**Kick-off: servo motor for hired packaging and printing lines**

Our customer hires out packaging and printing lines. The lines are stripped, trucked and rebuilt between contracts by whoever is on shift, so motors get dragged about, hung from hoists and pulled by their cables. They want one closed servo motor for rollers and feed axes. No axis carries a hanging load.

**Volume and price:** 1,500 a year. Middle price: they pay for running hours, not looks.

**Ratings**
- 40 N m continuous at standstill, 120 N m peak, 2,000 rpm both ways
- At least 25 N m continuous at 2,000 rpm
- 2,500 N across the middle of the shaft end and 600 N along it; 15,000 h bearing life at that load and top speed
- No free play at the shaft on reversal, and smooth slow running for print

**Must fit**
- Flange FF215 to IEC 60072: pilot 180 j6, four 14.5 mm holes on 215 mm. Machine plates have tapped M12 holes, so bolts go in from the motor's side.
- Shaft end 32 k6 × 58, key 10 × 8 × 50, M12 centre thread
- Existing cables: M40 × 1.5 power plug, M23 × 1 twelve-pole signal plug. Each may be tugged with 100 N.
- Existing drives: 400 V, 20 A continuous, 65 A peak, with inputs for a two-pole resolver (7 V, 10 kHz) and winding thermistors

**Room and mass:** at most 210 mm wide, 160 mm above the shaft axis and 500 mm behind the flange face; 45 kg. It must hang safely from a hoist.

**Surroundings:** 40 °C, paper dust and lint, hosing down (IP65), and oil splash at the flange from the machine's gears. Nobody cleans or services it during a hire.

**Our side:** we are a motor works with machining and winding shops. Coils are placed by hand, and tooling must pay for itself at this volume.

---

**What the shaft end asks for**

The load of 2,500 N acts 29 mm ahead of the flange face. With bearing centres 28.5 and 344 mm behind that face, the front bearing carries 2,500 × 373 / 315.5 = 2,960 N, or about 3,000 N with its share of the rotor. The rear one sees about 500 N. Peak torque puts 120 / 0.016 = 7,500 N on the key.

**Direct drive, no fan**

A 3:1 gear would let a 13 N m motor do the work at 6,000 rpm, but gear flanks need clearance, and the brief allows no free play. So the rotor sits on the output shaft.

A fan would shrink the motor, but lint would block it during a hire. The motor is closed and sheds its heat through fins. With no hanging loads, it has no brake.

**Long and slim, inside the flange square**

The rotor gap is 95 mm across and the iron 180 mm long. At 40 N m the shear in the gap is 40 / (2π × 0.0475² × 0.18) = 16 kPa, reasonable without forced air. A body at the full 210 mm could take a bore near 107 mm and save about 38 mm of length. We have that length to spare, and a full-width body would leave no margin to its neighbours. I keep the body at 190 mm square.

**Magnets and winding**

Six poles of 4 mm neodymium tiles face a 1.5 mm gap to the iron. Hot, they give 1.1 × 4 / (4 + 1.05 × 1.5) = 0.8 T. The 36 slots leave 4.6 mm teeth, which carry 0.8 × 8.3 / 4.6 = 1.4 T.

Each phase has six coils of 13 turns, three 1.12 mm wires in parallel. I estimate 2.2 N m an ampere hot, so 40 N m takes 18 A and the peak about 56 A. Power balance gives 2.2 × 209 / √3 = 266 V between lines at 2,000 rpm, which leaves the 400 V drive some room. The 2.4 mm slot mouths let the wires be fed in by hand.

For smooth slow running, the rotor core is six rings, each turned 1.67° from the last. Together they spread the poles evenly over one slot pitch. Spring pins set the angle, so nobody has to measure it. An aramid bandage covers the magnets and leaves 0.9 mm of running clearance.

**Getting the heat out**

At 18 A the copper runs at 6.1 A/mm². That is about 100 W/kg, or 380 W in 3.8 kg. The housing has about 2.2 m of outline over 279 mm, so 0.6 m² of surface. A 60 K rise needs 380 / (0.6 × 60) = 11 W/m²K, which is high for still air. The machine plate must take some of the heat, and this is the first thing to test.

The stator pack is shrunk into the aluminium housing with 0.25 mm of interference. Aluminium outgrows steel by 0.0018 mm a kelvin at this diameter. A light 0.1 mm fit would be loose at 76 °C. With 0.25 mm, about 0.13 mm is left with the housing at 100 °C and the pack at 110 °C. The 5 mm wall then presses with 57 MPa × 5 / 77.5 = 3.7 MPa, enough for some 2,000 N m at a friction of 0.1. No pin is needed.

**Bearings, shaft and seal**

The front bearing is a 6308: (41 / 3.0)³ million turns is about 21,000 h at 2,000 rpm. A 6208 on the same journal, at 32.5 kN, would last about 10,600 h. A screwed retainer clamps the 6308's outer ring, and a shim and circlip hold the inner, so it takes the 600 N both ways. The rear 6206 floats against a wave spring, because housing and shaft grow differently.

The shaft is C45. Counting only the 27 mm round left beside the keyway, it sees 32 MPa in bending and 31 MPa in shear, 63 MPa combined, against a yield above 300 MPa. As it turns under load, fatigue governs: a notch factor of 2.5 at the keyway makes 158 MPa, under the 220 MPa or so that C45 bears. The FKM seal's sprung lip faces the machine's oil and runs on a 39.9 mm land of the shaft.

**Bolting on from behind**

The front shield is 78 mm long so that each corner has a 51 mm pocket. A hexagon M12 × 35 with its head takes 42.5 mm of that, and the heads of the M8 screws behind it 8.5 mm; spot facing the flange adds 1.3 mm of play. The M8 screws that hold shield to housing lie in line with the flange holes, and their 13 mm heads pass through the 14.5 mm holes. Peak torque asks 120 / 0.1075 = 1,120 N of the four screws together. Clamping with 10,000 N each, they carry 4 × 10,000 × 0.1 = 4,000 N by friction.

**Choosing processes at 1,500 a year**

The housing has one section for its whole length, so it is extruded in 6063-T6, then turned, milled and honed. The shields, rear cover and power box are A356, gravity die cast. Their hubs and corners are thick, and pressure-die tooling would be hard to pay back. Housing, shields, cover and box in iron would weigh about 2.7 times as much, adding some 18 kg and breaking the mass limit.

Laminations, at 540,000 a year, earn a progressive die. The retainer, lifting eyes and socket strap are laser cut and need no punching die. Core rings are sintered with their ribs and pin holes. Shaft, balance rings and resolver clamps are turned.

**Plugs, leads and water**

The power socket sits on a box above the rear coil heads, facing forward. Three 2.5 mm² leads come up through a silicone grommet and make a spare turn in the box, so the contacts can be crimped outside. An earth lead ends on bare housing metal.

The resolver and thermistor wires share the M23 socket at the rear. A 100 N tug at its mouth acts 60.5 mm from its own screws. A strap 13.5 mm from those screws takes 450 N from it and keeps the barrel down.

O-rings seal the spigots and sockets. Foam gaskets under the box and cover are squeezed from 1.5 to 1 mm between metal lands.

**Building it and opening it again**

The wound, varnished stator drops into the housing at 160 °C from the rear, against a turned stop ring. The leads go up their slot and the grommet slides down over them. The rear shield follows. The rotor, already carrying the front shield, is lowered in on a press guided at both ends, because the magnets pull sideways. The resolver is then turned to the winding's zero and clamped. Cover, box and sockets follow.

The resolver and both sockets can be reached without drawing the rotor. The power socket's lower two screws need a bit 300 mm long from in front of the flange. I accept that to keep the plug low.

**Check against the brief**

The model still has the 2 mm strap and the 5 mm lifting eyes, with the front eye not yet sunk deeper.

- 40 N m at standstill, 120 N m peak: to be tested; the heat balance is tight. Before release the plate's share must be worked out, and the heat in a phase that stands at its current's crest, twice the average.
- 2,000 rpm: the voltage allows it. Peak torque at full speed is to be tested.
- 25 N m at 2,000 rpm: estimated at 30 N m, to be tested.
- 20 A and 65 A: estimated at 18 and 56 A, to be tested.
- Bearing life of 15,000 h: met by calculation, 21,000 h.
- No free play: met; core and shaft are shrunk together with 0.08 mm on 48 mm. At some 65 MPa and a friction of 0.1 that holds 4,000 N m.
- Smooth slow running: skewed for it, to be tested.
- Flange, shaft end, plugs, resolver and thermistors: met as drawn, with pilot 180 j6 and four 14.5 mm holes on 215 mm; 32 k6 × 58, key 10 × 8 × 50 and M12; M40 × 1.5 and M23 × 1; two poles, 7 V, 10 kHz; three thermistors. The existing cables' pin order must be asked of the customer.
- 100 N cable tug: not met with the 2 mm strap, and to be tested. Taken at the signal socket's mouth, it puts up to 235 MPa into the strap beside its screw holes, above the 210 MPa yield, so the strap may take a slight set; the plug's own length adds to the lever. Before release the strap must be 3 mm thick: 235 × (2/3)² = 104 MPa, which leaves room for a lever about twice as long. The power socket holds: 100 × 41.5 / 33 = 126 N on two M3 screws, good for some 1,500 N each.
- Width 210 mm: met, 191 mm with the rating plate.
- Height 160 mm above the axis: met, 142 mm at the box.
- Length 500 mm: met, 440 mm. The signal socket sticks out 31 mm behind the cover and is the part most likely to be knocked. It needs a guard, which isn't in the model yet; 60 mm of length is left for one.
- 45 kg: estimated at 38 kg, to be weighed.
- Hoisting: not met with the two 5 mm steel eyes at opposite top corners. Hung by one alone, the motor tips and bends it: at most 373 N × 36 mm / 54 mm³ = 250 MPa at its screw hole, under the 355 MPa yield. That is 1.9 against breaking where a hoist asks for four, and a motor could fall. Before release the eyes must go from 5 to 8 mm, the front one sunk 3 mm deeper into its shield so that the M12 bolt ahead of it still goes in: 250 × (5/8)² = 98 MPa, or 4.8 on the steel's 470 MPa. Snatch loads are to be tested.
- IP65, oil splash at the flange and 40 °C surroundings: to be tested.
- No service during a hire: sealed greased bearings and no fan; grease life is to be tested.
- Tooling and price at 1,500 a year: not costed, and must be before dies are ordered.

The unpinned shrink fit lets go near 160 °C. Thermistors in each phase trip the drive at 150 °C, so they must stay connected.

design.py (build123d, millimetres) builds the pieces and their assembly, and ends with product, the parts list, where each made piece names the folder of its shop programs. Its other words: bodies: what moves as one, the first standing still; joins: how the copies of a body hold; joints: a tree, each at 0 in the pose drawn; cables: drawn only; order: each copy with the way it comes from, and how far; show: about six seconds of the product at work; stands: false if it is held, hung or bolted down; mounted: what a wall, door or bench holds; in_place: wound, tied or threaded where it sits; yearly: how many are made in a year; spec: the ratings, loads, sizes and flows of such a product; drives: what moves each axis; tools: tool points with their payload; tolerances: datums, sizes and fits that matter, by piece. Part 1 of 3:

FILE: design.py
"""Self-cooled six-pole synchronous servo motor, frame size 100: 40 N m, 2000 rpm, resolver, flange FF215.

Pieces that lie about the shaft are built along their own Z, with X to the motor's far side and Y up.
A name that ends in _X is a station along the shaft, measured from the flange face.
"""

import math

from build123d import *


# Ratings, in N m, rpm and N
RATED_TORQUE, PEAK_TORQUE, RPM, RADIAL_LOAD, AXIAL_LOAD = 40, 120, 2000, 2500, 600

# Frame
HALF = 95  # half the square, and the height of the axis
CORNER_CUT = 10
BOLT_CIRCLE = 215  # IEC 60072 flange FF215; the shield screws lie in line with its holes
BOLT_AT = BOLT_CIRCLE / 2 / math.sqrt(2)
DIAGONALS = (45, 135, 225, 315)
CORNERS = [(a * BOLT_AT, b * BOLT_AT) for a, b in ((1, 1), (-1, 1), (-1, -1), (1, -1))]
DRAFT, CAST_RADIUS = 1, 2
LEAD_IN = 0.5
EDGE_BREAK = 0.4  # on the shields' cut edges that lie open to the hand
CLEARANCE = {3: 3.4, 4: 4.5, 5: 5.5, 8: 9}
PITCH = {3: 0.5, 4: 0.7, 8: 1.25, 12: 1.75}
TAP_DRILL = {3: 2.5, 4: 3.3, 5: 4.2, 8: 6.8, 12: 10.2}
GASKET_T, GASKET_GAP, GASKET_PLAY = 1.5, 1, 0.5  # foam as cut, the height of the lands under the screws, and the room beside them

# Housing
FRONT_JOINT_X, REAR_JOINT_X = -78, -357
HOUSING_L = FRONT_JOINT_X - REAR_JOINT_X
TUBE_OD, TUBE_BORE = 165, 151  # as extruded, with 2 a side of stock for the stator's seat
BAND_W = 61
FINS = (37, 48.5, 61.5)  # the same on the sides and underneath
FIN_TIP, FIN_ROOT, FIN_RADIUS = 2.4, 3.4, 0.8
RIB_TIP, RIB_FOOT = 82, 66  # flank of the corner rib
CHANNEL_WALL, CHANNEL_WEB = 3.5, 4  # hollows in three of the bands
CORNER_HOLLOW_D, CORNER_HOLLOW_R = 8, 119.5
REGISTER_D = 156  # takes the shields' spigots, and runs on past the coil heads
STOP_D, STOP_L, RUN_OUT_L, SEAT_LEAD = 153, 2.5, 5, 3  # the stator's stop ring, the hone's run-out before it, and the seat's lead-in
SHIELD_THREAD_L, SHIELD_DRILL_L = 22, 27
BOX_SEAT_DEPTH, BOX_SEAT_RADIUS = 0.3, 7  # milled on the top band and kept bare of paint, for the earth lug and the box's lands
BOX_SEAT_Z = 2 * HALF - BOX_SEAT_DEPTH

# Shield spigots
SPIGOT_D, SPIGOT_L, SPIGOT_BORE = REGISTER_D - 0.1, 8, 144
SPIGOT_RING, SPIGOT_CORD = 152, 2
SPIGOT_GROOVE_D, SPIGOT_GROOVE_W, SPIGOT_GROOVE_AT = 152.8, 2.65, 2.5

# Front shield
FLANGE_T, POCKET_REAR_X, POCKET_EDGE, POCKET_RADIUS = 11, -62, 37, 2
PILOT_D, PILOT_H, PILOT_BORE = 180, 4, 168  # pilot 180 j6 of FF215
SHOULDER_X = 0  # IEC 60072: the shaft's shoulder lies in the flange face
SEAL_BOSS_X = SHOULDER_X - 2  # a hub that is drawn up to the shoulder runs clear of it
BOLT_HOLE, WASHER_SEAT_D, WASHER_SEAT_X = 14.5, 26, -9.7  # holes of IEC 60072, spot faces of DIN 974-1 for M12 washers
SCREW_SEAT_D, SCREW_SEAT_X = 13.75, -63.5
WEB_FRONT_X, WEB_REAR_X, SEAL_BOSS_D = -3, -11, 76
ROOM_D, ROOM_REAR_X = 172, -68
FRONT_HUB_D, HUB_BOSS_D = 106, 14
FRONT_RIBS, RIB_T, FRONT_RIB_X = 8, 6, -34

# Bearings, seal and their rings
FRONT_BEARING, FRONT_BEARING_X = (40, 90, 23), -40  # 6308, for 20,000 h at the rated load: bore, outside, width; station of its rear face
REAR_BEARING, REAR_BEARING_X = (30, 62, 16), -352  # 6206
FRONT_SEAT_D, REAR_SEAT_D = FRONT_BEARING[1] + 0.01, REAR_BEARING[1] + 0.02  # J6, and H7 to float
FRONT_STOP_X = FRONT_BEARING_X + FRONT_BEARING[2]
BEARING_RELIEF_D, SEAL_STOP_D = 80, 56
SEAL_OD, SEAL_W, SEAL_X = 62, 7, SEAL_BOSS_X - 0.5
SEAL_LAND_D = FRONT_BEARING[0] - 0.1  # h11, so that the bearing passes without scoring it
SHIM_D, SHIM_T = 50, 1  # DIN 988, picked to leave the inner ring no end play
SHAFT_CLIP_T, SHAFT_CLIP_GROOVE, SHAFT_CLIP_SLOT = 1.75, 37.5, 1.85  # DIN 471, 40
SHAFT_CLIP_X = FRONT_STOP_X + SHIM_T
CLIP_GROOVE_X = SHAFT_CLIP_X + SHAFT_CLIP_T - SHAFT_CLIP_SLOT
RETAINER_D, RETAINER_BORE, RETAINER_T, RETAINER_GAP = 122, 80, 4, 0.2  # it clamps the outer ring, which stands that gap proud of the hub
RETAINER_SCREW_R, RETAINER_TAPPING = FRONT_HUB_D / 2, (14, 17)
FRONT_HUB_X = FRONT_BEARING_X + RETAINER_GAP
WAVE_OD, WAVE_ID, WAVE_T, WAVE_H = 61.6, 52.3, 0.7, 2.8  # 5.5 high when free
WAVE_X = REAR_BEARING_X - WAVE_H

# Rear shield, from its joint face
REAR_CORNER_T, REAR_PLATE_T, REAR_PAD_T = 5, 7, 10.5
PAD_HALF, PAD_SLOPE = 37.5, 25
CHAMBER_HALF, CHAMBER_CUT, CHAMBER_L, CHAMBER_WALL = 58.5, 8, 43.5, 5
MOUTH_CUT = 20
CHAMBER_PAD_Y = 62  # the seat of the feedback socket, above the axis
COVER_SCREW_AT = 50.5
COVER_SCREWS = [(a * COVER_SCREW_AT, b * COVER_SCREW_AT) for a in (1, -1) for b in (1, -1)]
REAR_HUB_D, REAR_HUB_L, REAR_RIB_ANGLES, REAR_RIB_H = 76, 25, (0, 180, *DIAGONALS), 7
FEED_PAD_R, FEED_PAD_L, FEED_PAD_W = 65, 20, 24  # inside the spigot: through them four risers feed the chamber's thick corners
TOWER_D, TOWER_L, TOWER_BOSS_D = 63, 18, 13
SENSOR_HOLE_D, SENSOR_HOLE_Y = 6, 45
SLEEVE_BORE, SLEEVE_D, SLEEVE_OUT = 3.2, 6.4, 2  # lines that hole, and stands out at both ends
STEP_RADIUS = 8

# Rear cover
COVER_X = REAR_JOINT_X - CHAMBER_L - GASKET_GAP
COVER_T, CROWN_H, CROWN_HALF, CROWN_CUT, CROWN_SLOPE = 3.5, 3.5, 57, 19, 25
COVER_HOLLOW, COVER_LAND_CUT = 3.5, 21

# Lifting eyes
EYE_W, EYE_T, EYE_HOLE, EYE_REACH = 22, 5, 14.5, 36
EYE_STEP = BOLT_AT - EYE_W / 2 - 0.4  # the step that keeps an eye upright
EYE_SEAT_X, EYE_SEAT_DROP = SCREW_SEAT_X - EYE_T, 40  # the front eye's seat
EYE_BOSS_R, EYE_BOSS_X = 79, -52  # thickens the wall behind that seat

# Stator
STATOR_OD, STATOR_BORE = 155, 95
SHRINK = 0.25  # the housing outgrows the pack by 0.0018 a kelvin: 0.13 is left with the housing at 100 C, and it lets go at 160 C
SHEET_T, LAMINATIONS, SLOTS = 0.5, 360, 36
STACK_L, STACK_FRONT_X = SHEET_T * LAMINATIONS, -122
STACK_REAR_X = STACK_FRONT_X - STACK_L
SLOT_PITCH = 360 / SLOTS
SLOT_MOUTH, SLOT_LIP_R, SLOT_INNER_R, SLOT_OUTER_R, TOOTH_W = 2.4, 48.5, 49.2, 66, 4.6
SLOT_BEVEL, WELD_GROOVES, WELD_GROOVE_W, WELD_GROOVE_H = 1.5, 6, 6, 1.5
LINER_T, WEDGE_T, WEDGE_LAP, SLOT_PLAY = 0.25, 0.3, 3.5, 0.06  # the wedge's legs lap the liner; the varnish fills the play
COIL_INSET = SLOT_PLAY + LINER_T
WEDGE_INSET, WEDGE_END_R = COIL_INSET + SLOT_PLAY, SLOT_INNER_R + WEDGE_LAP
LINER_CUFF = 2  # how far a liner runs on into the plane of its own coil's head
POLES, COIL_SPAN = 6, 5
HEAD_INNER_R, HEAD_OUTER_R, HEAD_H, HEAD_START, SEPARATOR_T = 66.5, 74.5, 9.5, 3.5, 0.5
HEAD_L = HEAD_START + 3 * HEAD_H + 2 * SEPARATOR_T
PHASE_ANGLES = (100, 120, 80)  # middle of the first coil of U, V and W
TIE_W, TIE_T, TIE_ANGLES = 4, 0.4, range(0, 360, 60)
SENSOR_D, SENSOR_L, SENSOR_ANGLE = 3, 7, 80  # one bead in the rear head of each phase
SPLICE_D, SPLICE_L, STAR_ANGLE, SPLICE_ANGLES = 7, 16, 320, (200, 260, 140)  # the star point, and the joints of U, V and W to their leads
COIL_END_D, COIL_END_BEND, COIL_END_R = 2.4, 8.5, (64.5, 60.5)  # the sleeved ends of the winding wire, and their two lanes behind the head

# Rotor
CORE_BORE, CORE_OD, CORE_RINGS = 48, 84, 6  # each ring carries six magnets
CORE_L = STACK_L / CORE_RINGS
CORE_RIB_W, CORE_RIB_H = 7.1, 1.5  # the ribs that place the magnets
SKEW_STEP = SLOT_PITCH / CORE_RINGS
CORE_PIN_D, CORE_PIN_L, CORE_PIN_R = 4, 16, 33
CORE_PIN_ANGLES = (0, 180 + SKEW_STEP)  # each ring's second hole is pinned to the first hole of the next, which sets the skew
MAGNET_T, MAGNET_ARC, BOND = 4, 50, 0.05
ROTOR_OD = CORE_OD + 2 * MAGNET_T
BANDAGE_T = 0.6
BALANCE_T, BALANCE_HOLES, BALANCE_HOLE_D, BALANCE_HOLE_R = 8, 12, 5, 38

# Shaft
END_D, END_L = 32, 58  # DIN 748 shaft end 32 k6 x 58, under the longer cap
TIP_X = SHOULDER_X + END_L
KEY_W, KEY_H, KEY_L, KEYWAY_DEPTH = 10, 8, 50, 5  # DIN 6885 A
KEY_X, KEYWAY_W = SHOULDER_X + END_L / 2, KEY_W - 0.03  # P9
CENTRE_THREAD_L, CENTRE_DRILL_L = 28, 37  # DIN 332 DS M12
FRONT_NECK_D, COLLAR_D, COLLAR_L, REAR_NECK_D = 50, 54, 8, 37
COLLAR_X = STACK_FRONT_X + BALANCE_T
CORE_SEAT_END_X = STACK_REAR_X - BALANCE_T - 2
K5, CORE_SHRINK = 0.01, 0.08  # what the journals and the core's seat are over size
FRONT_JOURNAL_BAND, REAR_JOURNAL_BAND, END_BAND = (0.002, 0.013), (0.002, 0.011), (0.002, 0.018)  # ISO 286: 40 k5, 30 k5 and 32 k6
CAP_WALL, CAP_BORE, CAP_END_X = 1.2, END_D - 0.06, 94

# Resolver, size 21
RESOLVER_D, RESOLVER_L, RESOLVER_BORE, RESOLVER_GAP_D = 50.8, 26, 17, 33
RESOLVER_FLANGE_D, RESOLVER_FLANGE_T = 55, 2.5
RESOLVER_FRONT_X = -361
RESOLVER_REAR_X = RESOLVER_FRONT_X - RESOLVER_L
TOWER_X = REAR_JOINT_X - TOWER_L
NUT_D, NUT_PITCH, NUT_AF, NUT_H, TAIL_X = 16, 1, 24, 8, -397
CLAMP_R, CLAMP_ANGLES, CLAMP_D, CLAMP_FOOT_D, CLAMP_T, CLAMP_GAP = 33, (30, 150, 270), 14, 10, 2.5, 0.2

# Power box, from the middle of its underside; X along the shaft
BOX_X, BOX_Z = -324.5, BOX_SEAT_Z + GASKET_GAP
FOOT_L, FOOT_W, FOOT_T, STEP_W, STEP_T, FOOT_RADIUS = 66, 70, 3.5, 62, 7, 5
BOX_H, BOX_REAR, BOX_W, BOX_BEVEL, BOX_WALL = 46, -21, 50, 6, 3.5
BOX_SCREWS = [(a * 23.5, b * 22.5) for a in (1, -1) for b in (1, -1)]
BOX_LAND_X, BOX_LAND_END, BOX_LAND_Y = 19.5, 30, 18.5  # where the lands under the screws begin and end
BOX_FACE, BOX_FACE_W, BOX_FACE_T = 38, 43, 12.5  # the front wall as cast
POWER_H, POWER_BORE = 25, 25  # the socket's axis above the underside, and its hole
POWER_FLANGE, POWER_FLANGE_T, POWER_HOLES = 40, 3.5, 33
POWER_NECK_D, POWER_NECK_L, POWER_THREAD_D, POWER_L = 37.5, 13, 40, 41.5  # M40 x 1.5
POWER_SCREWS = [(a * POWER_HOLES / 2, b * POWER_HOLES / 2) for a in (1, -1) for b in (1, -1)]
CONTACT_R, CONTACT_D = 8, 3.6
INSERT_BACK, CONTACT_TAIL = 10, 4  # behind the flange: the crimps lie 6 deep in the insert, with 8.7 of creepage to the box
CONTACT_ANGLES = (240, 120, 180, 0)  # U, V, W and earth
LEAD_X, LEAD_PITCH, LEAD_D, LEAD_BEND = -337, 3.4, 2.8, 9.5  # the leads rise side by side behind the coil head
LEAD_LANES = (0, 1, -1)  # U, V and W, counted toward the far side
LOOP_L, LOOP_FOOT, LOOP_TOP = 24, BOX_Z + 5, BOX_Z + 40  # the leads' spare turns in the box
LEAD_SLOT_L, LEAD_SLOT_W, GROMMET_WALL = 15, 8, 2
GROMMET_L, GROMMET_LIP, GROMMET_TIGHT, GROMMET_BARB = 18.6, 1.5, 0.6, 1.2
EARTH_AT = (-328, 11)

# Feedback socket and its strap
SIGNAL_X, SIGNAL_H = -388, 12.5  # the leg's station, and the barrel's axis above the seat
SIGNAL_D, SIGNAL_FLAT, SIGNAL_THREAD_D = 27, 12, 23  # M23 x 1
SIGNAL_FRONT, SIGNAL_BODY_END, SIGNAL_END = 11, -33, -52
SIGNAL_LEG_D, SIGNAL_LEG_L = 14, 8
SIGNAL_FLANGE_T, SIGNAL_SCREW_X = 2.5, -379.5
SKIRT_D, SKIRT_H = 35, 10  # slopes from the flange up to the body
PAD_SCREW_Y = 22.5
STRAP_X, STRAP_W, STRAP_T, STRAP_L, STRAP_BEND, STRAP_TIP = -393, 16, 2, 60, 2, 6
STRAP_GAP = 0.5  # under its feet, so that the screws draw it onto the socket
SADDLE_H = SIGNAL_H - STRAP_GAP

PLATE_L, PLATE_W, PLATE_T, PLATE_RADIUS, PLATE_X = 80, 45, 0.8, 3, -190  # rating plate

ON_BASE = (Align.CENTER, Align.CENTER, Align.MIN)
UNDER = (Align.CENTER, Align.CENTER, Align.MAX)


def polar(radius, angle):
    return radius * math.cos(math.radians(angle)), radius * math.sin(math.radians(angle))


def octagon(half, cut):
    side = half - cut
    return [(half, side), (side, half), (-side, half), (-half, side), (-half, -side), (-side, -half), (side, -half), (half, -side)]


def half_section(points):
    """A closed outline of (diameter, z), ready to be revolved about Z."""
    with BuildSketch(Plane.XZ) as section:
        Polygon(*[(d / 2, z) for d, z in points], align=None)
    return section.sketch


def ring_profile(bore, outside, length, edge=LEAD_IN):
    return [(bore + 2 * edge, 0), (outside - 2 * edge, 0), (outside, edge), (outside, length - edge),
            (outside - 2 * edge, length), (bore + 2 * edge, length), (bore, length - edge), (bore, edge)]


def spigot_profile(joint, way):
    """The outside of a shield's spigot with its O-ring groove, from the joint face to its end."""
    near, far = SPIGOT_GROOVE_AT, SPIGOT_GROOVE_AT + SPIGOT_GROOVE_W
    steps = [(SPIGOT_D, 0), (SPIGOT_D, near), (SPIGOT_GROOVE_D, near), (SPIGOT_GROOVE_D, far), (SPIGOT_D, far),
             (SPIGOT_D, SPIGOT_L - 1), (SPIGOT_D - 2, SPIGOT_L)]
    return [(d, joint + way * z) for d, z in steps]


def drafted(depth):
    return depth * math.tan(math.radians(DRAFT))


def edges_at(part, axis, level):
    return part.edges().filter_by_position(axis, level - 0.01, level + 0.01)


# ---------------------------------------------------------------- frame


def housing_section():
    """The extruded profile: a tube, four flat bands, 24 fins and four corner ribs."""
    side = HALF - CORNER_CUT
    with BuildSketch() as section:
        Circle(TUBE_OD / 2)
        with PolarLocations(0, 4):
            Rectangle(HALF, BAND_W, align=(Align.MIN, Align.CENTER))
            for at in (*FINS, *(-f for f in FINS)):
                root = math.sqrt((TUBE_BORE / 2) ** 2 - at**2)
                Polygon((root, at - FIN_ROOT / 2), (HALF, at - FIN_TIP / 2), (HALF, at + FIN_TIP / 2), (root, at + FIN_ROOT / 2), align=None)
            Polygon((FINS[-1], FINS[-1]), (BOLT_AT, FINS[-1]), (BOLT_AT, RIB_FOOT), (HALF, RIB_TIP), (HALF, side),
                    (side, HALF), (RIB_TIP, HALF), (RIB_FOOT, BOLT_AT), (FINS[-1], BOLT_AT), align=None)
            Rectangle(FINS[-1], FINS[-1], align=(Align.MIN, Align.MIN))  # closes the root of the rib
        with BuildSketch(mode=Mode.SUBTRACT):  # the top band stays solid for the box's threads
            with PolarLocations(0, 3, start_angle=180, angular_range=270):
                Rectangle(HALF - CHANNEL_WALL, BAND_W - 2 * CHANNEL_WALL, align=(Align.MIN, Align.CENTER))
                Rectangle(HALF, CHANNEL_WEB, align=(Align.MIN, Align.CENTER), mode=Mode.SUBTRACT)
            Circle(TUBE_OD / 2, mode=Mode.SUBTRACT)
        fillet(section.vertices(), FIN_RADIUS)
        with PolarLocations(CORNER_HOLLOW_R, 4, 45):
            Circle(CORNER_HOLLOW_D / 2, mode=Mode.SUBTRACT)
        Circle(TUBE_BORE / 2, mode=Mode.SUBTRACT)
    return section.sketch


SEAT_START, HOUSING_SHOULDER = STACK_REAR_X - REAR_JOINT_X, STACK_FRONT_X - REAR_JOINT_X
SEAT_END = HOUSING_SHOULDER - RUN_OUT_L
HOUSING_REAR_BORE = [(REGISTER_D + 1.2, 0), (REGISTER_D, 1.5), (REGISTER_D, SEAT_START - SEAT_LEAD), (STATOR_OD, SEAT_START)]
HOUSING_SEAT = [(STATOR_OD, SEAT_END), (REGISTER_D, SEAT_END), (REGISTER_D, HOUSING_SHOULDER)]
HOUSING_FRONT_BORE = [(REGISTER_D + 1.2, HOUSING_L), (REGISTER_D, HOUSING_L - 1.5), (REGISTER_D, HOUSING_SHOULDER + STOP_L + 1.5),
                      (STOP_D, HOUSING_SHOULDER + STOP_L), (STOP_D, HOUSING_SHOULDER)]
BOX_SEAT_L, BOX_SEAT_W = BOX_X + FOOT_L / 2 - REAR_JOINT_X, BAND_W + 4
HOUSING_TOP_HOLES = [(y, BOX_X + x - REAR_JOINT_X) for x, y in BOX_SCREWS] + [(EARTH_AT[1], EARTH_AT[0] - REAR_JOINT_X)]
TOP_THREAD_L, TOP_DRILL_L = 10, 12


def make_housing():
    with BuildPart() as housing:
        extrude(housing_section(), HOUSING_L)
        revolve(half_section([(0, 0), *HOUSING_REAR_BORE, *HOUSING_SEAT, *HOUSING_FRONT_BORE[::-1], (0, HOUSING_L)]), Axis.Z, mode=Mode.SUBTRACT)
        for end in (Plane.XY.rotated((180, 0, 0)), Plane.XY.offset(HOUSING_L)):
            with Locations(end), Locations(*CORNERS):
                tapped(8, SHIELD_THREAD_L, SHIELD_DRILL_L)
        seat = Plane((0, BOX_SEAT_Z - HALF, 0), x_dir=(0, 0, 1), z_dir=(0, 1, 0))
        with BuildSketch(seat):
            RectangleRounded(2 * BOX_SEAT_L, BOX_SEAT_W, BOX_SEAT_RADIUS)
        extrude(amount=BOX_SEAT_DEPTH, mode=Mode.SUBTRACT)
        with Locations(seat), Locations(*[(z, x) for x, z in HOUSING_TOP_HOLES]):
            tapped(4, TOP_THREAD_L, TOP_DRILL_L)
        with BuildSketch(seat):
            with Locations((LEAD_X - REAR_JOINT_X, 0)):
                SlotOverall(LEAD_SLOT_L, LEAD_SLOT_W, rotation=90)
        extrude(amount=-GROMMET_L, mode=Mode.SUBTRACT)
    return housing.part


def tapped(d, thread, drilled):
    """Cuts a blind tapped hole down from each current location: the thread at its major diameter, the core hole and the drill's point."""
    core = TAP_DRILL[d]
    Cylinder(d / 2, thread, align=UNDER, mode=Mode.SUBTRACT)
    with Locations((0, 0, -drilled)):
        Cylinder(core / 2, drilled, align=ON_BASE, mode=Mode.SUBTRACT)
        Cone(0, core / 2, core / 2 / math.tan(math.radians(70)), align=UNDER, mode=Mode.SUBTRACT)


POCKET_R = (HALF + POCKET_EDGE) / math.sqrt(2)
CORNER_R = (2 * HALF - CORNER_CUT) / math.sqrt(2)
FRONT_END_X = FRONT_JOINT_X - SPIGOT_L
FRONT_BORES = [(FRONT_SEAT_D + 2, FRONT_HUB_X), (FRONT_SEAT_D, FRONT_HUB_X + 1), (FRONT_SEAT_D, FRONT_STOP_X),
               (BEARING_RELIEF_D, FRONT_STOP_X), (BEARING_RELIEF_D, WEB_REAR_X - 1), (SEAL_STOP_D, WEB_REAR_X - 1),
               (SEAL_STOP_D, SEAL_X - SEAL_W), (SEAL_OD, SEAL_X - SEAL_W), (SEAL_OD, SEAL_BOSS_X - 1), (SEAL_OD + 0.7, SEAL_BOSS_X)]
RETAINER_SCREWS = [polar(RETAINER_SCREW_R, a) for a in DIAGONALS]


def front_shield_room(hub_x=FRONT_HUB_X):
    """The hollow behind the front wall, with the hub, its bosses and its ribs left standing."""
    with BuildPart() as room:
        with BuildSketch(Plane.XZ) as section:
            Polygon((0, hub_x), (FRONT_HUB_D / 2, hub_x), (FRONT_HUB_D / 2 + 1, WEB_REAR_X), (ROOM_D / 2, WEB_REAR_X),
                    (ROOM_D / 2, ROOM_REAR_X + 8), (SPIGOT_BORE / 2, ROOM_REAR_X - 2), (SPIGOT_BORE / 2, FRONT_END_X), (0, FRONT_END_X), align=None)
            fillet(section.vertices().group_by(Axis.Y)[-1], 4)
        revolve(axis=Axis.Z)
        with BuildSketch(Plane.XY.offset(WEB_REAR_X + 1)):
            with PolarLocations((ROOM_D + FRONT_HUB_D) / 4, FRONT_RIBS):
                Rectangle((ROOM_D - FRONT_HUB_D) / 2 + 6, RIB_T)
        extrude(amount=FRONT_RIB_X - WEB_REAR_X - 1, taper=1.5 * DRAFT, mode=Mode.SUBTRACT)
        with Locations((0, 0, hub_x)), Locations(*RETAINER_SCREWS):
            Cone(HUB_BOSS_D / 2, HUB_BOSS_D / 2 + 1, WEB_REAR_X + 1 - hub_x, align=ON_BASE, mode=Mode.SUBTRACT)
        with BuildSketch(Plane.XZ.rotated((0, 0, DIAGONALS[0]))):
            Polygon((EYE_BOSS_R, FRONT_JOINT_X), (HALF, FRONT_JOINT_X), (HALF, EYE_BOSS_X + HALF - EYE_BOSS_R), (EYE_BOSS_R, EYE_BOSS_X), align=None)
        extrude(amount=HALF / 2, both=True, mode=Mode.SUBTRACT)
    return room.part


def front_shield_body():
    """The outside as cast: a square block with a pocket in each corner for the flange bolts."""
    lean = drafted(2 * (CORNER_R - POCKET_R))
    with BuildPart() as body:
        with BuildSketch():
            Polygon(*octagon(HALF, CORNER_CUT), align=None)
        extrude(amount=FRONT_JOINT_X)
        with BuildSketch(*[Plane.XZ.rotated((0, 0, a)) for a in DIAGONALS]) as pocket:
            far = 2 * CORNER_R - POCKET_R
            Polygon((POCKET_R, POCKET_REAR_X), (far, POCKET_REAR_X - lean), (far, lean - FLANGE_T), (POCKET_R, -FLANGE_T), align=None)
            fillet(pocket.vertices().group_by(Axis.X)[0], POCKET_RADIUS)
        extrude(amount=HALF / 2, both=True, mode=Mode.SUBTRACT)
        revolve(half_section([(0, 0), (PILOT_D, 0), (PILOT_D, PILOT_H - 0.8), (PILOT_D - 1.6, PILOT_H), (0, PILOT_H)]), Axis.Z)
        revolve(half_section([(0, PILOT_H), (PILOT_BORE, PILOT_H), (PILOT_BORE - 4, WEB_FRONT_X), (SEAL_BOSS_D + 4, WEB_FRONT_X),
                              (SEAL_BOSS_D, SEAL_BOSS_X), (0, SEAL_BOSS_X)]), Axis.Z, mode=Mode.SUBTRACT)
    return body.part


def make_front_shield():
    with BuildPart() as shield:
        add(front_shield_body())
        chamfer([edge for z in (0, FRONT_JOINT_X) for edge in edges_at(shield, Axis.Z, z).filter_by(GeomType.LINE)], EDGE_BREAK)
        revolve(half_section([(0, FRONT_JOINT_X), *spigot_profile(FRONT_JOINT_X, -1), (0, FRONT_END_X)]), Axis.Z)
        add(front_shield_room(), mode=Mode.SUBTRACT)
        revolve(half_section([(0, FRONT_HUB_X), *FRONT_BORES, (0, SEAL_BOSS_X)]), Axis.Z, mode=Mode.SUBTRACT)
        with Locations(*[Plane((x, y, FRONT_HUB_X), z_dir=(0, 0, -1)) for x, y in RETAINER_SCREWS]):
            tapped(5, *RETAINER_TAPPING)
        with Locations(*CORNERS):
            Cylinder(BOLT_HOLE / 2, FLANGE_T + 1, align=UNDER, mode=Mode.SUBTRACT)
            Cone(BOLT_HOLE / 2, BOLT_HOLE / 2 + EDGE_BREAK, EDGE_BREAK, align=UNDER, mode=Mode.SUBTRACT)
            Cylinder(CLEARANCE[8] / 2, -FRONT_JOINT_X, align=UNDER, mode=Mode.SUBTRACT)
            with Locations((0, 0, WASHER_SEAT_X)):
                Cylinder(WASHER_SEAT_D / 2, 3, align=UNDER, mode=Mode.SUBTRACT)
                Cone(BOLT_HOLE / 2 + EDGE_BREAK, BOLT_HOLE / 2, EDGE_BREAK, align=ON_BASE, mode=Mode.SUBTRACT)
            with Locations((0, 0, SCREW_SEAT_X)):
                Cylinder(SCREW_SEAT_D / 2, 3, align=ON_BASE, mode=Mode.SUBTRACT)
        with BuildSketch(Plane.YZ.offset(EYE_STEP)):  # the seat of the front lifting eye
            with Locations((HALF, EYE_SEAT_X + STEP_RADIUS)):
                SlotOverall(2 * EYE_SEAT_DROP, 2 * STEP_RADIUS)
        extrude(amount=HALF - EYE_STEP, mode=Mode.SUBTRACT)
    return shield.part


def make_bearing_retainer():
    with BuildPart() as retainer:
        with BuildSketch():
            Circle(RETAINER_D / 2)
            Circle(RETAINER_BORE / 2, mode=Mode.SUBTRACT)
            with Locations(*RETAINER_SCREWS):
                Circle(CLEARANCE[5] / 2, mode=Mode.SUBTRACT)
        extrude(amount=RETAINER_T)
    return retainer.part


PAD_SCREWS = [(s * PAD_SCREW_Y, x - REAR_JOINT_X) for x in (SIGNAL_SCREW_X, STRAP_X) for s in (1, -1)]
REAR_BORES = [(REAR_SEAT_D + 2, REAR_HUB_L), (REAR_SEAT_D, REAR_HUB_L - 1), (REAR_SEAT_D, WAVE_X - REAR_JOINT_X),
              (RESOLVER_D + 0.03, WAVE_X - REAR_JOINT_X), (RESOLVER_D + 0.03, LEAD_IN - TOWER_L), (RESOLVER_D + 1, -TOWER_L)]
CLAMP_SCREWS = [polar(CLAMP_R, a) for a in CLAMP_ANGLES]
BLIND_THREAD_L, BLIND_DRILL_L, CLAMP_TAPPING = 10, 12, (8.5, 10)


def chamber_outline():
    """The back of the resolver chamber, with the seat for the feedback socket on top."""
    with BuildSketch() as outline:
        Polygon(*octagon(CHAMBER_HALF, CHAMBER_CUT), align=None)
        Rectangle(2 * PAD_HALF, CHAMBER_PAD_Y + 1.2, align=(Align.CENTER, Align.MIN))
    return outline.sketch


def chamber_mouth():
    """The opening of the resolver chamber, with lands for the cover's and the socket's screws."""
    inside = CHAMBER_HALF - CHAMBER_WALL
    with BuildSketch() as mouth:
        Polygon(*octagon(inside, MOUTH_CUT), align=None)
        with Locations((PAD_SCREW_Y, inside), (-PAD_SCREW_Y, inside)):
            Trapezoid(16, 13, 70, rotation=180, mode=Mode.SUBTRACT)
        fillet(mouth.vertices(), 2.5)
    return mouth.sketch


def rear_shield_body():
    """Plate, pads, chamber, hub, tower, ribs and feed pads as cast."""
    back, floor = Plane.XY.offset(-CHAMBER_L), Plane.XY.offset(-REAR_PLATE_T)
    with BuildPart() as body:
        with BuildSketch():
            Polygon(*octagon(HALF, CORNER_CUT), align=None)
        extrude(amount=-REAR_PLATE_T, taper=2 * DRAFT)
        extrude(back * chamber_outline(), CHAMBER_L - REAR_PLATE_T + 1, taper=-DRAFT)
        extrude(back * chamber_mouth(), CHAMBER_L - REAR_PLATE_T, taper=DRAFT, mode=Mode.SUBTRACT)
        with BuildSketch(floor):
            Circle(TOWER_D / 2)
            with Locations(*CLAMP_SCREWS):
                Circle(TOWER_BOSS_D / 2)
        extrude(amount=REAR_PLATE_T - TOWER_L, taper=2 * DRAFT)
        Cone(REAR_HUB_D / 2 + 1, REAR_HUB_D / 2, REAR_HUB_L, align=ON_BASE)
        floors = [face for face in body.faces().filter_by(Plane.XY) if face.inner_wires() and face.center().Z > -REAR_PAD_T]
        roots = [edge for face in floors for wire in face.inner_wires() for edge in wire.edges()]
        fillet(roots + min(floors, key=lambda face: face.area).outer_wire().edges(), CAST_RADIUS)
        with BuildSketch(floor):
            with PolarLocations(0, 4):
                with Locations(*[(CHAMBER_HALF - CHAMBER_WALL, s * (PAD_HALF + EYE_STEP) / 2) for s in (1, -1)]):
                    Rectangle(HALF - 0.5 - CHAMBER_HALF + CHAMBER_WALL, EYE_STEP - PAD_HALF, align=(Align.MIN, Align.CENTER))
        extrude(amount=REAR_PLATE_T - REAR_PAD_T, taper=PAD_SLOPE)
        with BuildSketch():
            with Locations(*[Rot(Z=a) for a in REAR_RIB_ANGLES]), Locations(((SPIGOT_BORE + REAR_HUB_D) / 4, 0)):
                Rectangle((SPIGOT_BORE - REAR_HUB_D) / 2 + 4, RIB_T)
        extrude(amount=REAR_RIB_H, taper=3 * DRAFT)
        with BuildSketch():
            with PolarLocations(FEED_PAD_R, 4, DIAGONALS[0]):
                RectangleRounded(FEED_PAD_L, FEED_PAD_W, 2 * CAST_RADIUS)
        extrude(amount=SPIGOT_L, taper=3 * DRAFT)
    return body.part


def make_rear_shield():
    with BuildPart() as shield:
        add(rear_shield_body())
        revolve(half_section([(SPIGOT_BORE - 1, 0), *spigot_profile(0, 1), (SPIGOT_BORE, SPIGOT_L)]), Axis.Z)
        revolve(half_section([(0, REAR_HUB_L), *REAR_BORES, (0, -TOWER_L)]), Axis.Z, mode=Mode.SUBTRACT)
        with BuildSketch(Plane.XY.offset(-REAR_CORNER_T)):  # seats for the screws and the rear lifting eye
            with GridLocations(2 * EYE_STEP + HALF, 2 * EYE_STEP + HALF, 2, 2):
                RectangleRounded(HALF, HALF, STEP_RADIUS)
        extrude(amount=-REAR_PAD_T, mode=Mode.SUBTRACT)
        with Locations((0, CHAMBER_PAD_Y, -REAR_PAD_T - 1)):  # the socket's seat is milled flat
            Box(2 * EYE_STEP, 3, CHAMBER_L, align=(Align.CENTER, Align.MIN, Align.MAX), mode=Mode.SUBTRACT)
        rims = [edge for z in (0, -REAR_CORNER_T) for edge in edges_at(shield, Axis.Z, z) if max(map(abs, edge.center())) > HALF - CORNER_CUT]
        chamfer(rims + edges_at(shield, Axis.Y, CHAMBER_PAD_Y).sort_by(Axis.Z)[:3], EDGE_BREAK)
        with Locations(*CORNERS):
            Cylinder(CLEARANCE[8] / 2, REAR_PLATE_T, align=UNDER, mode=Mode.SUBTRACT)
        with Locations((0, SENSOR_HOLE_Y)):
            Cylinder(SENSOR_HOLE_D / 2, REAR_PLATE_T, align=UNDER, mode=Mode.SUBTRACT)
        with Locations(*[Plane((x, y, -CHAMBER_L), z_dir=(0, 0, -1)) for x, y in COVER_SCREWS],
                       *[Plane((x, CHAMBER_PAD_Y, z), z_dir=(0, 1, 0)) for x, z in PAD_SCREWS]):
            tapped(4, BLIND_THREAD_L, BLIND_DRILL_L)
        with Locations(*[Plane((x, y, -TOWER_L), z_dir=(0, 0, -1)) for x, y in CLAMP_SCREWS]):
            tapped(3, *CLAMP_TAPPING)
        with Locations(Plane((0, CHAMBER_PAD_Y, SIGNAL_X - REAR_JOINT_X), z_dir=(0, 1, 0))):
            Cylinder(SIGNAL_LEG_D / 2, 12, align=UNDER, mode=Mode.SUBTRACT)
    return shield.part


def rear_cover_body():
    with BuildPart() as body:
        with BuildSketch():
            Polygon(*octagon(CHAMBER_HALF, CHAMBER_CUT), align=None)
        extrude(amount=-COVER_T, taper=3 * DRAFT)
        with BuildSketch(Plane.XY.offset(-COVER_T)):
            Polygon(*octagon(CROWN_HALF, CROWN_CUT), align=None)
        extrude(amount=-CROWN_H, taper=CROWN_SLOPE)
        with BuildSketch():
            Polygon(*octagon(CHAMBER_HALF - CHAMBER_WALL - 1, CROWN_CUT - 2), align=None)
        extrude(amount=-COVER_HOLLOW, taper=CROWN_SLOPE, mode=Mode.SUBTRACT)
        fillet(body.faces().filter_by(Plane.XY).sort_by_distance((0, 0, -COVER_HOLLOW))[0].edges(), CAST_RADIUS)
    return body.part


def make_rear_cover():
    with BuildPart() as cover:
        add(rear_cover_body())
        with BuildSketch():  # the lands, on which the screws draw it down metal to metal
            Polygon(*octagon(CHAMBER_HALF, CHAMBER_CUT), align=None)
            Polygon(*octagon(CHAMBER_HALF, COVER_LAND_CUT), align=None, mode=Mode.SUBTRACT)
        extrude(amount=GASKET_GAP)
        with Locations(*COVER_SCREWS):
            Hole(CLEARANCE[4] / 2)
    return cover.part


def make_cover_gasket():
    with BuildPart() as gasket:
        with BuildSketch():
            Polygon(*octagon(CHAMBER_HALF, COVER_LAND_CUT + GASKET_PLAY), align=None)
            Polygon(*octagon(CHAMBER_HALF - CHAMBER_WALL, MOUTH_CUT), align=None, mode=Mode.SUBTRACT)
        extrude(amount=GASKET_T)
    return gasket.part


BOX_ROOM = [(-17.5, 9.5), (-12, 11.5), (-8, 21.5), (14, 21.5), (15.5, 13.5), (BOX_FACE - BOX_FACE_T, 13.5)]
BOX_PLAN = [(BOX_REAR, 12.5), (-14.5, 15), (-10.5, BOX_W / 2), (17, BOX_W / 2), (18.5, 17.5), (27.2, 17.5), (27.7, BOX_FACE_W / 2), (BOX_FACE, BOX_FACE_W / 2)]


def mirrored_outline(side, radius, height=0):
    """A rounded outline from the points of its +Y side, drawn in by the draft that it has at that height."""
    with BuildSketch(Plane.XY.offset(height)) as outline:
        add(both_flanks(side))
        if height:
            offset(amount=-drafted(height), kind=Kind.INTERSECTION)
        fillet(outline.vertices(), radius)
    return outline.sketch


def box_roof(wall):
    """The box seen from the front, inside a wall of that thickness: its top edges are bevelled."""
    half, top = BOX_W / 2 + 2, BOX_H - wall
    bevel = BOX_BEVEL + 2.8 + 0.4 * wall
    with BuildSketch(Plane.YZ) as roof:
        Polygon((half, 0), (half, top - bevel), (half - bevel, top), (bevel - half, top), (-half, top - bevel), (-half, 0), align=None)
    return roof.sketch


def power_box_body():
    with BuildPart() as room:
        loft([mirrored_outline(BOX_ROOM, 2, z) for z in (0, BOX_H)], ruled=True)
        extrude(box_roof(BOX_WALL), FOOT_L, both=True, mode=Mode.INTERSECT)
    with BuildPart() as body:
        loft([mirrored_outline(BOX_PLAN, 1.5, z) for z in (0, BOX_H + 1)], ruled=True)
        extrude(box_roof(0), FOOT_L, both=True, mode=Mode.INTERSECT)
        for width, high in ((FOOT_W, FOOT_T), (STEP_W, STEP_T)):
            with BuildSketch():
                RectangleRounded(FOOT_L, width, FOOT_RADIUS)
            extrude(amount=high, taper=3 * DRAFT)
        add(room.part, mode=Mode.SUBTRACT)
    return body.part


SOCKET_TAPPING = (5.5, 6.5)
POWER_SEAT = BOX_FACE - 2  # the socket's seat, milled square


def make_power_box():
    seat = Plane.YZ.offset(POWER_SEAT).shift_origin((POWER_SEAT, 0, POWER_H))
    with BuildPart() as box:
        add(power_box_body())
        with BuildSketch():  # the lands, on which the screws draw it down metal to metal
            add(box.faces().sort_by(Axis.Z)[0])
            Rectangle(2 * BOX_LAND_END, 2 * FOOT_W, mode=Mode.INTERSECT)
            Rectangle(2 * BOX_LAND_X, 2 * FOOT_W, mode=Mode.SUBTRACT)
            Rectangle(2 * FOOT_L, 2 * BOX_LAND_Y, mode=Mode.SUBTRACT)
        extrude(amount=GASKET_GAP, dir=(0, 0, -1))
        with Locations(seat):
            Box(FOOT_W, 3 * BOX_H, 3, align=ON_BASE, mode=Mode.SUBTRACT)
            Cylinder(POWER_BORE / 2, BOX_FACE_T + 1, align=UNDER, mode=Mode.SUBTRACT)
            with Locations(*POWER_SCREWS):
                tapped(3, *SOCKET_TAPPING)
        with Locations((0, 0, STEP_T)), Locations(*BOX_SCREWS):
            Cylinder(CLEARANCE[4] / 2, STEP_T + GASKET_GAP, align=UNDER, mode=Mode.SUBTRACT)
    return box.part


def make_box_gasket():
    with BuildPart() as gasket:
        with BuildSketch():
            RectangleRounded(FOOT_L - 2, 2 * (BOX_LAND_Y - GASKET_PLAY), 2)
            RectangleRounded(2 * (BOX_LAND_X - GASKET_PLAY), BAND_W - 2, 2)
            add(mirrored_outline(BOX_ROOM, 2), mode=Mode.SUBTRACT)
        extrude(amount=GASKET_T)
    return gasket.part


def grommet_bore():
    with BuildSketch() as bore:
        SlotOverall(LEAD_SLOT_L - 2 * GROMMET_WALL, LEAD_SLOT_W - 2 * GROMMET_WALL)
    return bore.sketch


def make_lead_grommet():
    """Slid down over the leads, it lines their slot; the barb springs out inside the housing."""
    with BuildPart() as grommet:
        with BuildSketch():
            SlotOverall(LEAD_SLOT_L + GROMMET_TIGHT, LEAD_SLOT_W + GROMMET_TIGHT)
        extrude(amount=GROMMET_BARB - GROMMET_L)
        with BuildSketch(Plane.XY.offset(GROMMET_BARB - GROMMET_L)):
            SlotOverall(LEAD_SLOT_L + GROMMET_LIP, LEAD_SLOT_W + GROMMET_LIP)
        extrude(amount=-GROMMET_BARB, taper=40)
        with BuildSketch():
            SlotOverall(LEAD_SLOT_L + GROMMET_LIP, LEAD_SLOT_W + GROMMET_LIP)
        extrude(amount=GROMMET_LIP)
        extrude(grommet_bore(), GROMMET_L, both=True, mode=Mode.SUBTRACT)
    return grommet.part


def make_lifting_eye():
    with BuildPart() as eye:
        with BuildSketch():
            with Locations((0, EYE_REACH / 2)):
                SlotCenterToCenter(EYE_REACH, EYE_W, rotation=90)
            Circle(CLEARANCE[8] / 2, mode=Mode.SUBTRACT)
            with Locations((0, EYE_REACH)):
                Circle(EYE_HOLE / 2, mode=Mode.SUBTRACT)
        extrude(amount=EYE_T)
    return eye.part


def make_socket_strap():
    """A saddle over the feedback socket; its feet lie on Z = 0 and reach along X."""
    mid, turn = SIGNAL_D / 2 + STRAP_T / 2, STRAP_BEND + STRAP_T / 2
    with BuildPart() as strap:
        with BuildSketch(Plane.XZ):
            with BuildLine():
                FilletPolyline((STRAP_L / 2, STRAP_T / 2), (mid, STRAP_T / 2), (mid, SADDLE_H), radius=turn)
                CenterArc((0, SADDLE_H), mid, 0, 90)
                mirror(about=Plane.YZ)
            trace(line_width=STRAP_T)
        extrude(amount=STRAP_W / 2, both=True)
        with BuildSketch():
            RectangleRounded(STRAP_L, STRAP_W, STRAP_TIP)
            with GridLocations(2 * PAD_SCREW_Y, 0, 2, 1):
                Circle(CLEARANCE[4] / 2, mode=Mode.SUBTRACT)
        extrude(amount=SIGNAL_H + SIGNAL_D, mode=Mode.INTERSECT)
    return strap.part


def make_rating_plate():
    with BuildPart() as plate:
        with BuildSketch():
            RectangleRounded(PLATE_L, PLATE_W, PLATE_RADIUS)
        extrude(amount=PLATE_T)
    return plate.part


# ---------------------------------------------------------------- stator


def slot_half(radius):
    """Half the width of a slot between parallel teeth."""
    return radius * math.tan(math.radians(SLOT_PITCH / 2)) - TOOTH_W / 2


def slot_flank(inset, start):
    """One flank of a slot that lies along +X, from the radius start to its floor, inside a lining of that thickness."""
    floor, knee = SLOT_OUTER_R - inset, SLOT_OUTER_R - SLOT_BEVEL - inset / 2
    return [(start, slot_half(start) - inset), (knee, slot_half(knee) - inset), (floor, slot_half(knee) - SLOT_BEVEL - inset / 2)]


def both_flanks(side):
    with BuildSketch() as outline:
        Polygon(*[(x, -y) for x, y in side], *side[::-1], align=None)
    return outline.sketch


def tooth_tip(inset):
    """The slope from a slot's mouth to its flank, inside a lining of that thickness."""
    slope = math.atan2(slot_half(SLOT_INNER_R) - SLOT_MOUTH / 2, SLOT_INNER_R - SLOT_LIP_R)
    corner = SLOT_INNER_R + inset / 2
    return [(SLOT_LIP_R + inset / math.sin(slope), SLOT_MOUTH / 2), (corner, slot_half(corner) - inset)]


def lined_slot(inset):
    return [*tooth_tip(inset), *slot_flank(inset, SLOT_INNER_R)[1:]]


def under_wedge(inset, end):
    return [*tooth_tip(inset), (end, slot_half(end) - inset)]


def slot_outline():
    """What the slot punch cuts: the mouth, the sloping tooth tips and the room for the coil."""
    return both_flanks([(STATOR_BORE / 2 - 1, SLOT_MOUTH / 2), *lined_slot(0)])


def weld_groove():
    """A notch in the rim, so that the seam stays under the seat."""
    return both_flanks([(STATOR_OD / 2 - WELD_GROOVE_H, WELD_GROOVE_W / 2 - 1), (STATOR_OD / 2 + 1, WELD_GROOVE_W / 2 + 1)])


def make_lamination():
    with BuildPart() as lamination:
        with BuildSketch():
            Circle((STATOR_OD + SHRINK) / 2)
            Circle(STATOR_BORE / 2, mode=Mode.SUBTRACT)
            with PolarLocations(0, SLOTS, SLOT_PITCH / 2):
                add(slot_outline(), mode=Mode.SUBTRACT)
            with PolarLocations(0, WELD_GROOVES):
                add(weld_groove(), mode=Mode.SUBTRACT)
        extrude(amount=SHEET_T)
    return lamination.part


def head_start(plane):
    """How far from the stack the coil heads of that plane begin."""
    return HEAD_START + plane * (HEAD_H + SEPARATOR_T)


def slot_liner(plane):
    """It covers the slot up to its mouth, and runs on past the heads of the other phases that its coil crosses."""
    cuff = head_start(plane) + LINER_CUFF
    with BuildPart() as liner:
        with BuildSketch(Plane.XY.offset(-cuff)):
            add(both_flanks(lined_slot(SLOT_PLAY)))
            add(both_flanks([(SLOT_LIP_R, SLOT_MOUTH / 2), *lined_slot(COIL_INSET)]), mode=Mode.SUBTRACT)
        extrude(amount=STACK_L + 2 * cuff)
    return liner.part


def make_slot_liner():
    return slot_liner(0)


def make_slot_liner_v():
    return slot_liner(1)


def make_slot_liner_w():
    return slot_liner(2)


def make_slot_wedge():
    """A channel that closes the mouth; its legs lie between coil and liner."""
    cuff = HEAD_START + LINER_CUFF
    with BuildPart() as wedge:
        with BuildSketch(Plane.XY.offset(-cuff)):
            add(both_flanks(under_wedge(WEDGE_INSET, WEDGE_END_R)))
            add(both_flanks(under_wedge(WEDGE_INSET + WEDGE_T, SLOT_OUTER_R)), mode=Mode.SUBTRACT)
        extrude(amount=STACK_L + 2 * cuff)
    return wedge.part


def phase_winding(plane):
    """Six coils in series, 13 turns each; the stack's rear face is Z = 0."""
    near, far, half_span = head_start(plane), head_start(plane) + HEAD_H, COIL_SPAN * SLOT_PITCH / 2
    section = [*under_wedge(WEDGE_INSET + WEDGE_T + SLOT_PLAY, WEDGE_END_R + SLOT_PLAY), *slot_flank(COIL_INSET, WEDGE_END_R + SLOT_PLAY)]
    inner, knee, rise = section[0][0], SLOT_OUTER_R - COIL_INSET, LINER_CUFF / 2
    head_r, head_w = (HEAD_INNER_R + HEAD_OUTER_R) / 2, HEAD_OUTER_R - HEAD_INNER_R
    heads = [(head_r, -(near + far) / 2), (head_r, STACK_L + (near + far) / 2)]
    with BuildPart() as side:
        extrude(Pos(Z=-far) * both_flanks(section), STACK_L + 2 * far)
        with Locations(*[((knee - 4 + head_r) / 2, 0, z + way * rise) for (_, z), way in zip(heads, (-1, 1))]):
            Box(head_r - knee + 4, 2 * slot_half(knee - 4) - 1, HEAD_H - LINER_CUFF - 1)
        with BuildSketch(Plane.XZ):  # the bend out of the slot
            with Locations((inner - 0.5, STACK_L / 2)):
                RectangleRounded(HALF, STACK_L + 2 * far - 0.4, HEAD_H, align=(Align.MIN, Align.CENTER))
        extrude(amount=HEAD_H, both=True, mode=Mode.INTERSECT)
    with BuildPart() as coil:
        with PolarLocations(0, 2, -half_span, 4 * half_span):
            add(side.part)
        with BuildSketch(Plane.XZ.rotated((0, 0, -half_span - 3))):
            with Locations(*heads):
                RectangleRounded(head_w, HEAD_H, 2.5)
        revolve(axis=Axis.Z, revolution_arc=2 * half_span + 6)
    with BuildPart() as phase:
        with PolarLocations(0, POLES):
            add(coil.part)
        with BuildSketch(Plane.XZ):  # the wire that leads from coil to coil
            with Locations(heads[0]):
                Circle(1.3)
        revolve(axis=Axis.Z, revolution_arc=360 - 360 / POLES)
        with Locations(Rot(Z=SENSOR_ANGLE - PHASE_ANGLES[plane]) * Plane.YZ.location):  # the wires are parted for the sensor
            with Locations((0, heads[0][1], HEAD_INNER_R + SENSOR_L)):
                Cylinder(SENSOR_D / 2 + BOND, SENSOR_L + 1, align=UNDER, mode=Mode.SUBTRACT)
    return phase.part


def make_winding_u():
    return phase_winding(0)


def make_winding_v():
    return phase_winding(1)


def make_winding_w():
    return phase_winding(2)


def make_phase_separator():
    with BuildPart() as separator:
        with BuildSketch():
            Circle(HEAD_OUTER_R)
            Circle(HEAD_INNER_R, mode=Mode.SUBTRACT)
        extrude(amount=SEPARATOR_T)
    return separator.part


def tape_turn(high):
    """A turn of tape round the three planes of a coil head and what lies on them; its middle is at the origin."""
    wide = HEAD_OUTER_R - HEAD_INNER_R + 0.04
    with BuildPart() as tie:
        with BuildSketch(Plane.XZ):
            RectangleRounded(wide + 2 * TIE_T, high + 2 * TIE_T, 2.4 + TIE_T)
            RectangleRounded(wide, high, 2.4, mode=Mode.SUBTRACT)
        extrude(amount=TIE_W / 2, both=True)
    return tie.part


def make_head_tie():
    return tape_turn(HEAD_L - HEAD_START)


def make_splice_tie():
    return tape_turn(HEAD_L - HEAD_START + SPLICE_D)


def sleeved(d, length):
    with BuildPart() as bead:
        Cylinder(d / 2, length, rotation=(90, 0, 0))
        fillet(bead.edges().filter_by(GeomType.CIRCLE), d / 5)
    return bead.part


def make_temperature_sensor():
    return sleeved(SENSOR_D, SENSOR_L)

def make_splice():
    return sleeved(SPLICE_D, SPLICE_L)


# ---------------------------------------------------------------- rotor

FRONT_JOURNAL_D, REAR_JOURNAL_D, CORE_SEAT_D = FRONT_BEARING[0] + K5, REAR_BEARING[0] + K5, CORE_BORE + CORE_SHRINK
RESOLVER_SEAT_D, REAR_SHOULDER_X = RESOLVER_BORE - 0.02, REAR_BEARING_X + REAR_BEARING[2]
TAIL_RELIEF_D, TAIL_RELIEF_W = 14.4, 2.5
SHAFT_FRONT = [(END_D - 2, TIP_X), (END_D + K5, TIP_X - 1), (END_D + K5, SHOULDER_X), (FRONT_BEARING[0] - 2, SHOULDER_X),
               (SEAL_LAND_D, SHOULDER_X - 2.5), (SEAL_LAND_D, SHAFT_CLIP_X + 1), (FRONT_JOURNAL_D, SHAFT_CLIP_X + 1),
               (FRONT_JOURNAL_D, FRONT_BEARING_X), (FRONT_NECK_D - 1, FRONT_BEARING_X),
               (FRONT_NECK_D, FRONT_BEARING_X - 0.5), (FRONT_NECK_D, COLLAR_X + COLLAR_L + 3.5), (COLLAR_D, COLLAR_X + COLLAR_L)]
SHAFT_REAR = [(NUT_D - 2, TAIL_X), (NUT_D, TAIL_X + 1), (NUT_D, RESOLVER_REAR_X + 1), (RESOLVER_SEAT_D, RESOLVER_REAR_X + 2),
              (RESOLVER_SEAT_D, RESOLVER_FRONT_X), (23, RESOLVER_FRONT_X), (24, RESOLVER_FRONT_X + 0.5), (24, REAR_BEARING_X - 2),
              (REAR_JOURNAL_D - 1, REAR_BEARING_X - 2), (REAR_JOURNAL_D, REAR_BEARING_X - 0.5), (REAR_JOURNAL_D, REAR_SHOULDER_X),
              (REAR_NECK_D - 1, REAR_SHOULDER_X), (REAR_NECK_D, REAR_SHOULDER_X + 0.5), (REAR_NECK_D, CORE_SEAT_END_X - 5),
              (CORE_SEAT_D - 1, CORE_SEAT_END_X), (CORE_SEAT_D, CORE_SEAT_END_X + 1.5), (CORE_SEAT_D, COLLAR_X),
              (COLLAR_D - 1, COLLAR_X), (COLLAR_D, COLLAR_X + 0.5)]
TAIL_CENTRE_D, TIP_CENTRE_D = 5, 14  # 60 degree centres


def make_shaft():
    with BuildPart() as shaft:
        revolve(half_section([(0, TAIL_X), *SHAFT_REAR, *SHAFT_FRONT[::-1], (0, TIP_X)]), Axis.Z)
        for root, width, at in ((SHAFT_CLIP_GROOVE, SHAFT_CLIP_SLOT, CLIP_GROOVE_X), (TAIL_RELIEF_D, TAIL_RELIEF_W, RESOLVER_REAR_X + 1 - TAIL_RELIEF_W)):
            revolve(half_section([(root, at), (COLLAR_D, at), (COLLAR_D, at + width), (root, at + width)]), Axis.Z, mode=Mode.SUBTRACT)
        with Locations((0, 0, TIP_X)):
            tapped(12, CENTRE_THREAD_L, CENTRE_DRILL_L)
            Cone(0, TIP_CENTRE_D / 2, TIP_CENTRE_D / 2 * math.sqrt(3), align=UNDER, mode=Mode.SUBTRACT)
        with Locations((0, 0, TAIL_X)):
            Cone(TAIL_CENTRE_D / 2, 0, TAIL_CENTRE_D / 2 * math.sqrt(3), align=ON_BASE, mode=Mode.SUBTRACT)
        with BuildSketch(Plane.XZ.offset(END_D / 2 - KEYWAY_DEPTH)):
            with Locations((0, KEY_X)):
                SlotOverall(KEY_L, KEYWAY_W, rotation=90)
        extrude(amount=KEY_H, mode=Mode.SUBTRACT)
    return shaft.part


CORE_PINS = [polar(CORE_PIN_R, a) for a in CORE_PIN_ANGLES]


def core_outline():
    """The rim of a core ring: a rib stands between each two magnets."""
    with BuildSketch() as outline:
        with PolarLocations(0, POLES, 180 / POLES):
            Rectangle(CORE_OD, CORE_RIB_W, align=(Align.MIN, Align.CENTER))
        Circle(CORE_OD / 2 + CORE_RIB_H, mode=Mode.INTERSECT)
        Circle(CORE_OD / 2)
    return outline.sketch


def make_core_ring():
    with BuildPart() as core:
        extrude(core_outline(), CORE_L)
        with Locations((0, 0, CORE_L)):
            CounterSinkHole(CORE_BORE / 2, CORE_BORE / 2 + LEAD_IN, counter_sink_angle=90)
            with Locations(*CORE_PINS):
                Hole(CORE_PIN_D / 2)
    return core.part


def make_balance_ring():
    with BuildPart() as ring:
        revolve(half_section(ring_profile(CORE_BORE, ROTOR_OD, BALANCE_T)), Axis.Z)
        with PolarLocations(BALANCE_HOLE_R, BALANCE_HOLES):  # for balancing putty
            Hole(BALANCE_HOLE_D / 2)
    return ring.part


def make_magnet():
    with BuildPart() as magnet:
        with BuildSketch(Plane.XZ.rotated((0, 0, -MAGNET_ARC / 2))):
            with Locations((CORE_OD / 2 + BOND, BOND)):
                Rectangle(MAGNET_T - BOND, CORE_L - 2 * BOND, align=(Align.MIN, Align.MIN))
        revolve(axis=Axis.Z, revolution_arc=MAGNET_ARC)
    return magnet.part


def make_bandage():
    with BuildPart() as bandage:
        with BuildSketch():
            Circle(ROTOR_OD / 2 + BANDAGE_T)
            Circle(ROTOR_OD / 2 + BOND, mode=Mode.SUBTRACT)
        extrude(amount=STACK_L + BALANCE_T)
    return bandage.part


CLAMP_PROFILE = [(CLEARANCE[3], CLAMP_GAP), (CLAMP_FOOT_D, CLAMP_GAP), (CLAMP_FOOT_D, RESOLVER_FLANGE_T), (CLAMP_D, RESOLVER_FLANGE_T),
                 (CLAMP_D, RESOLVER_FLANGE_T + CLAMP_T), (CLEARANCE[3], RESOLVER_FLANGE_T + CLAMP_T)]


def make_resolver_clamp():
    """Its rim bears on the resolver's flange before its foot reaches the shield."""
    with BuildPart() as clamp:
        revolve(half_section(CLAMP_PROFILE), Axis.Z)
    return clamp.part


# ---------------------------------------------------------------- bought parts


def bearing_inner(bore, outside, width):
    pitch, ball = (bore + outside) / 2, 0.29 * (outside - bore)
    with BuildPart() as ring:
        revolve(half_section(ring_profile(bore, pitch - 0.6 * ball, width)), Axis.Z)
        with Locations((0, 0, width / 2)), PolarLocations(pitch / 2, 9):
            Sphere(ball / 2)
    return ring.part


def bearing_outer(bore, outside, width):
    pitch, ball = (bore + outside) / 2, 0.29 * (outside - bore)
    lip, land = pitch - 0.6 * ball + 0.1, pitch + 0.6 * ball
    with BuildPart() as ring:
        revolve(half_section(ring_profile(land, outside, width)), Axis.Z)
        for at in (0.7, width - 1.7):  # the two seals
            revolve(half_section([(lip, at), (land + 2, at), (land + 2, at + 1), (lip, at + 1)]), Axis.Z)
        with Locations((0, 0, width / 2)):
            Torus(pitch / 2, ball / 2 + 0.04, mode=Mode.SUBTRACT)
    return ring.part


def make_front_bearing_inner():
    return bearing_inner(*FRONT_BEARING)


def make_front_bearing_outer():
    return bearing_outer(*FRONT_BEARING)


def make_rear_bearing_inner():
    return bearing_inner(*REAR_BEARING)


def make_rear_bearing_outer():
    return bearing_outer(*REAR_BEARING)
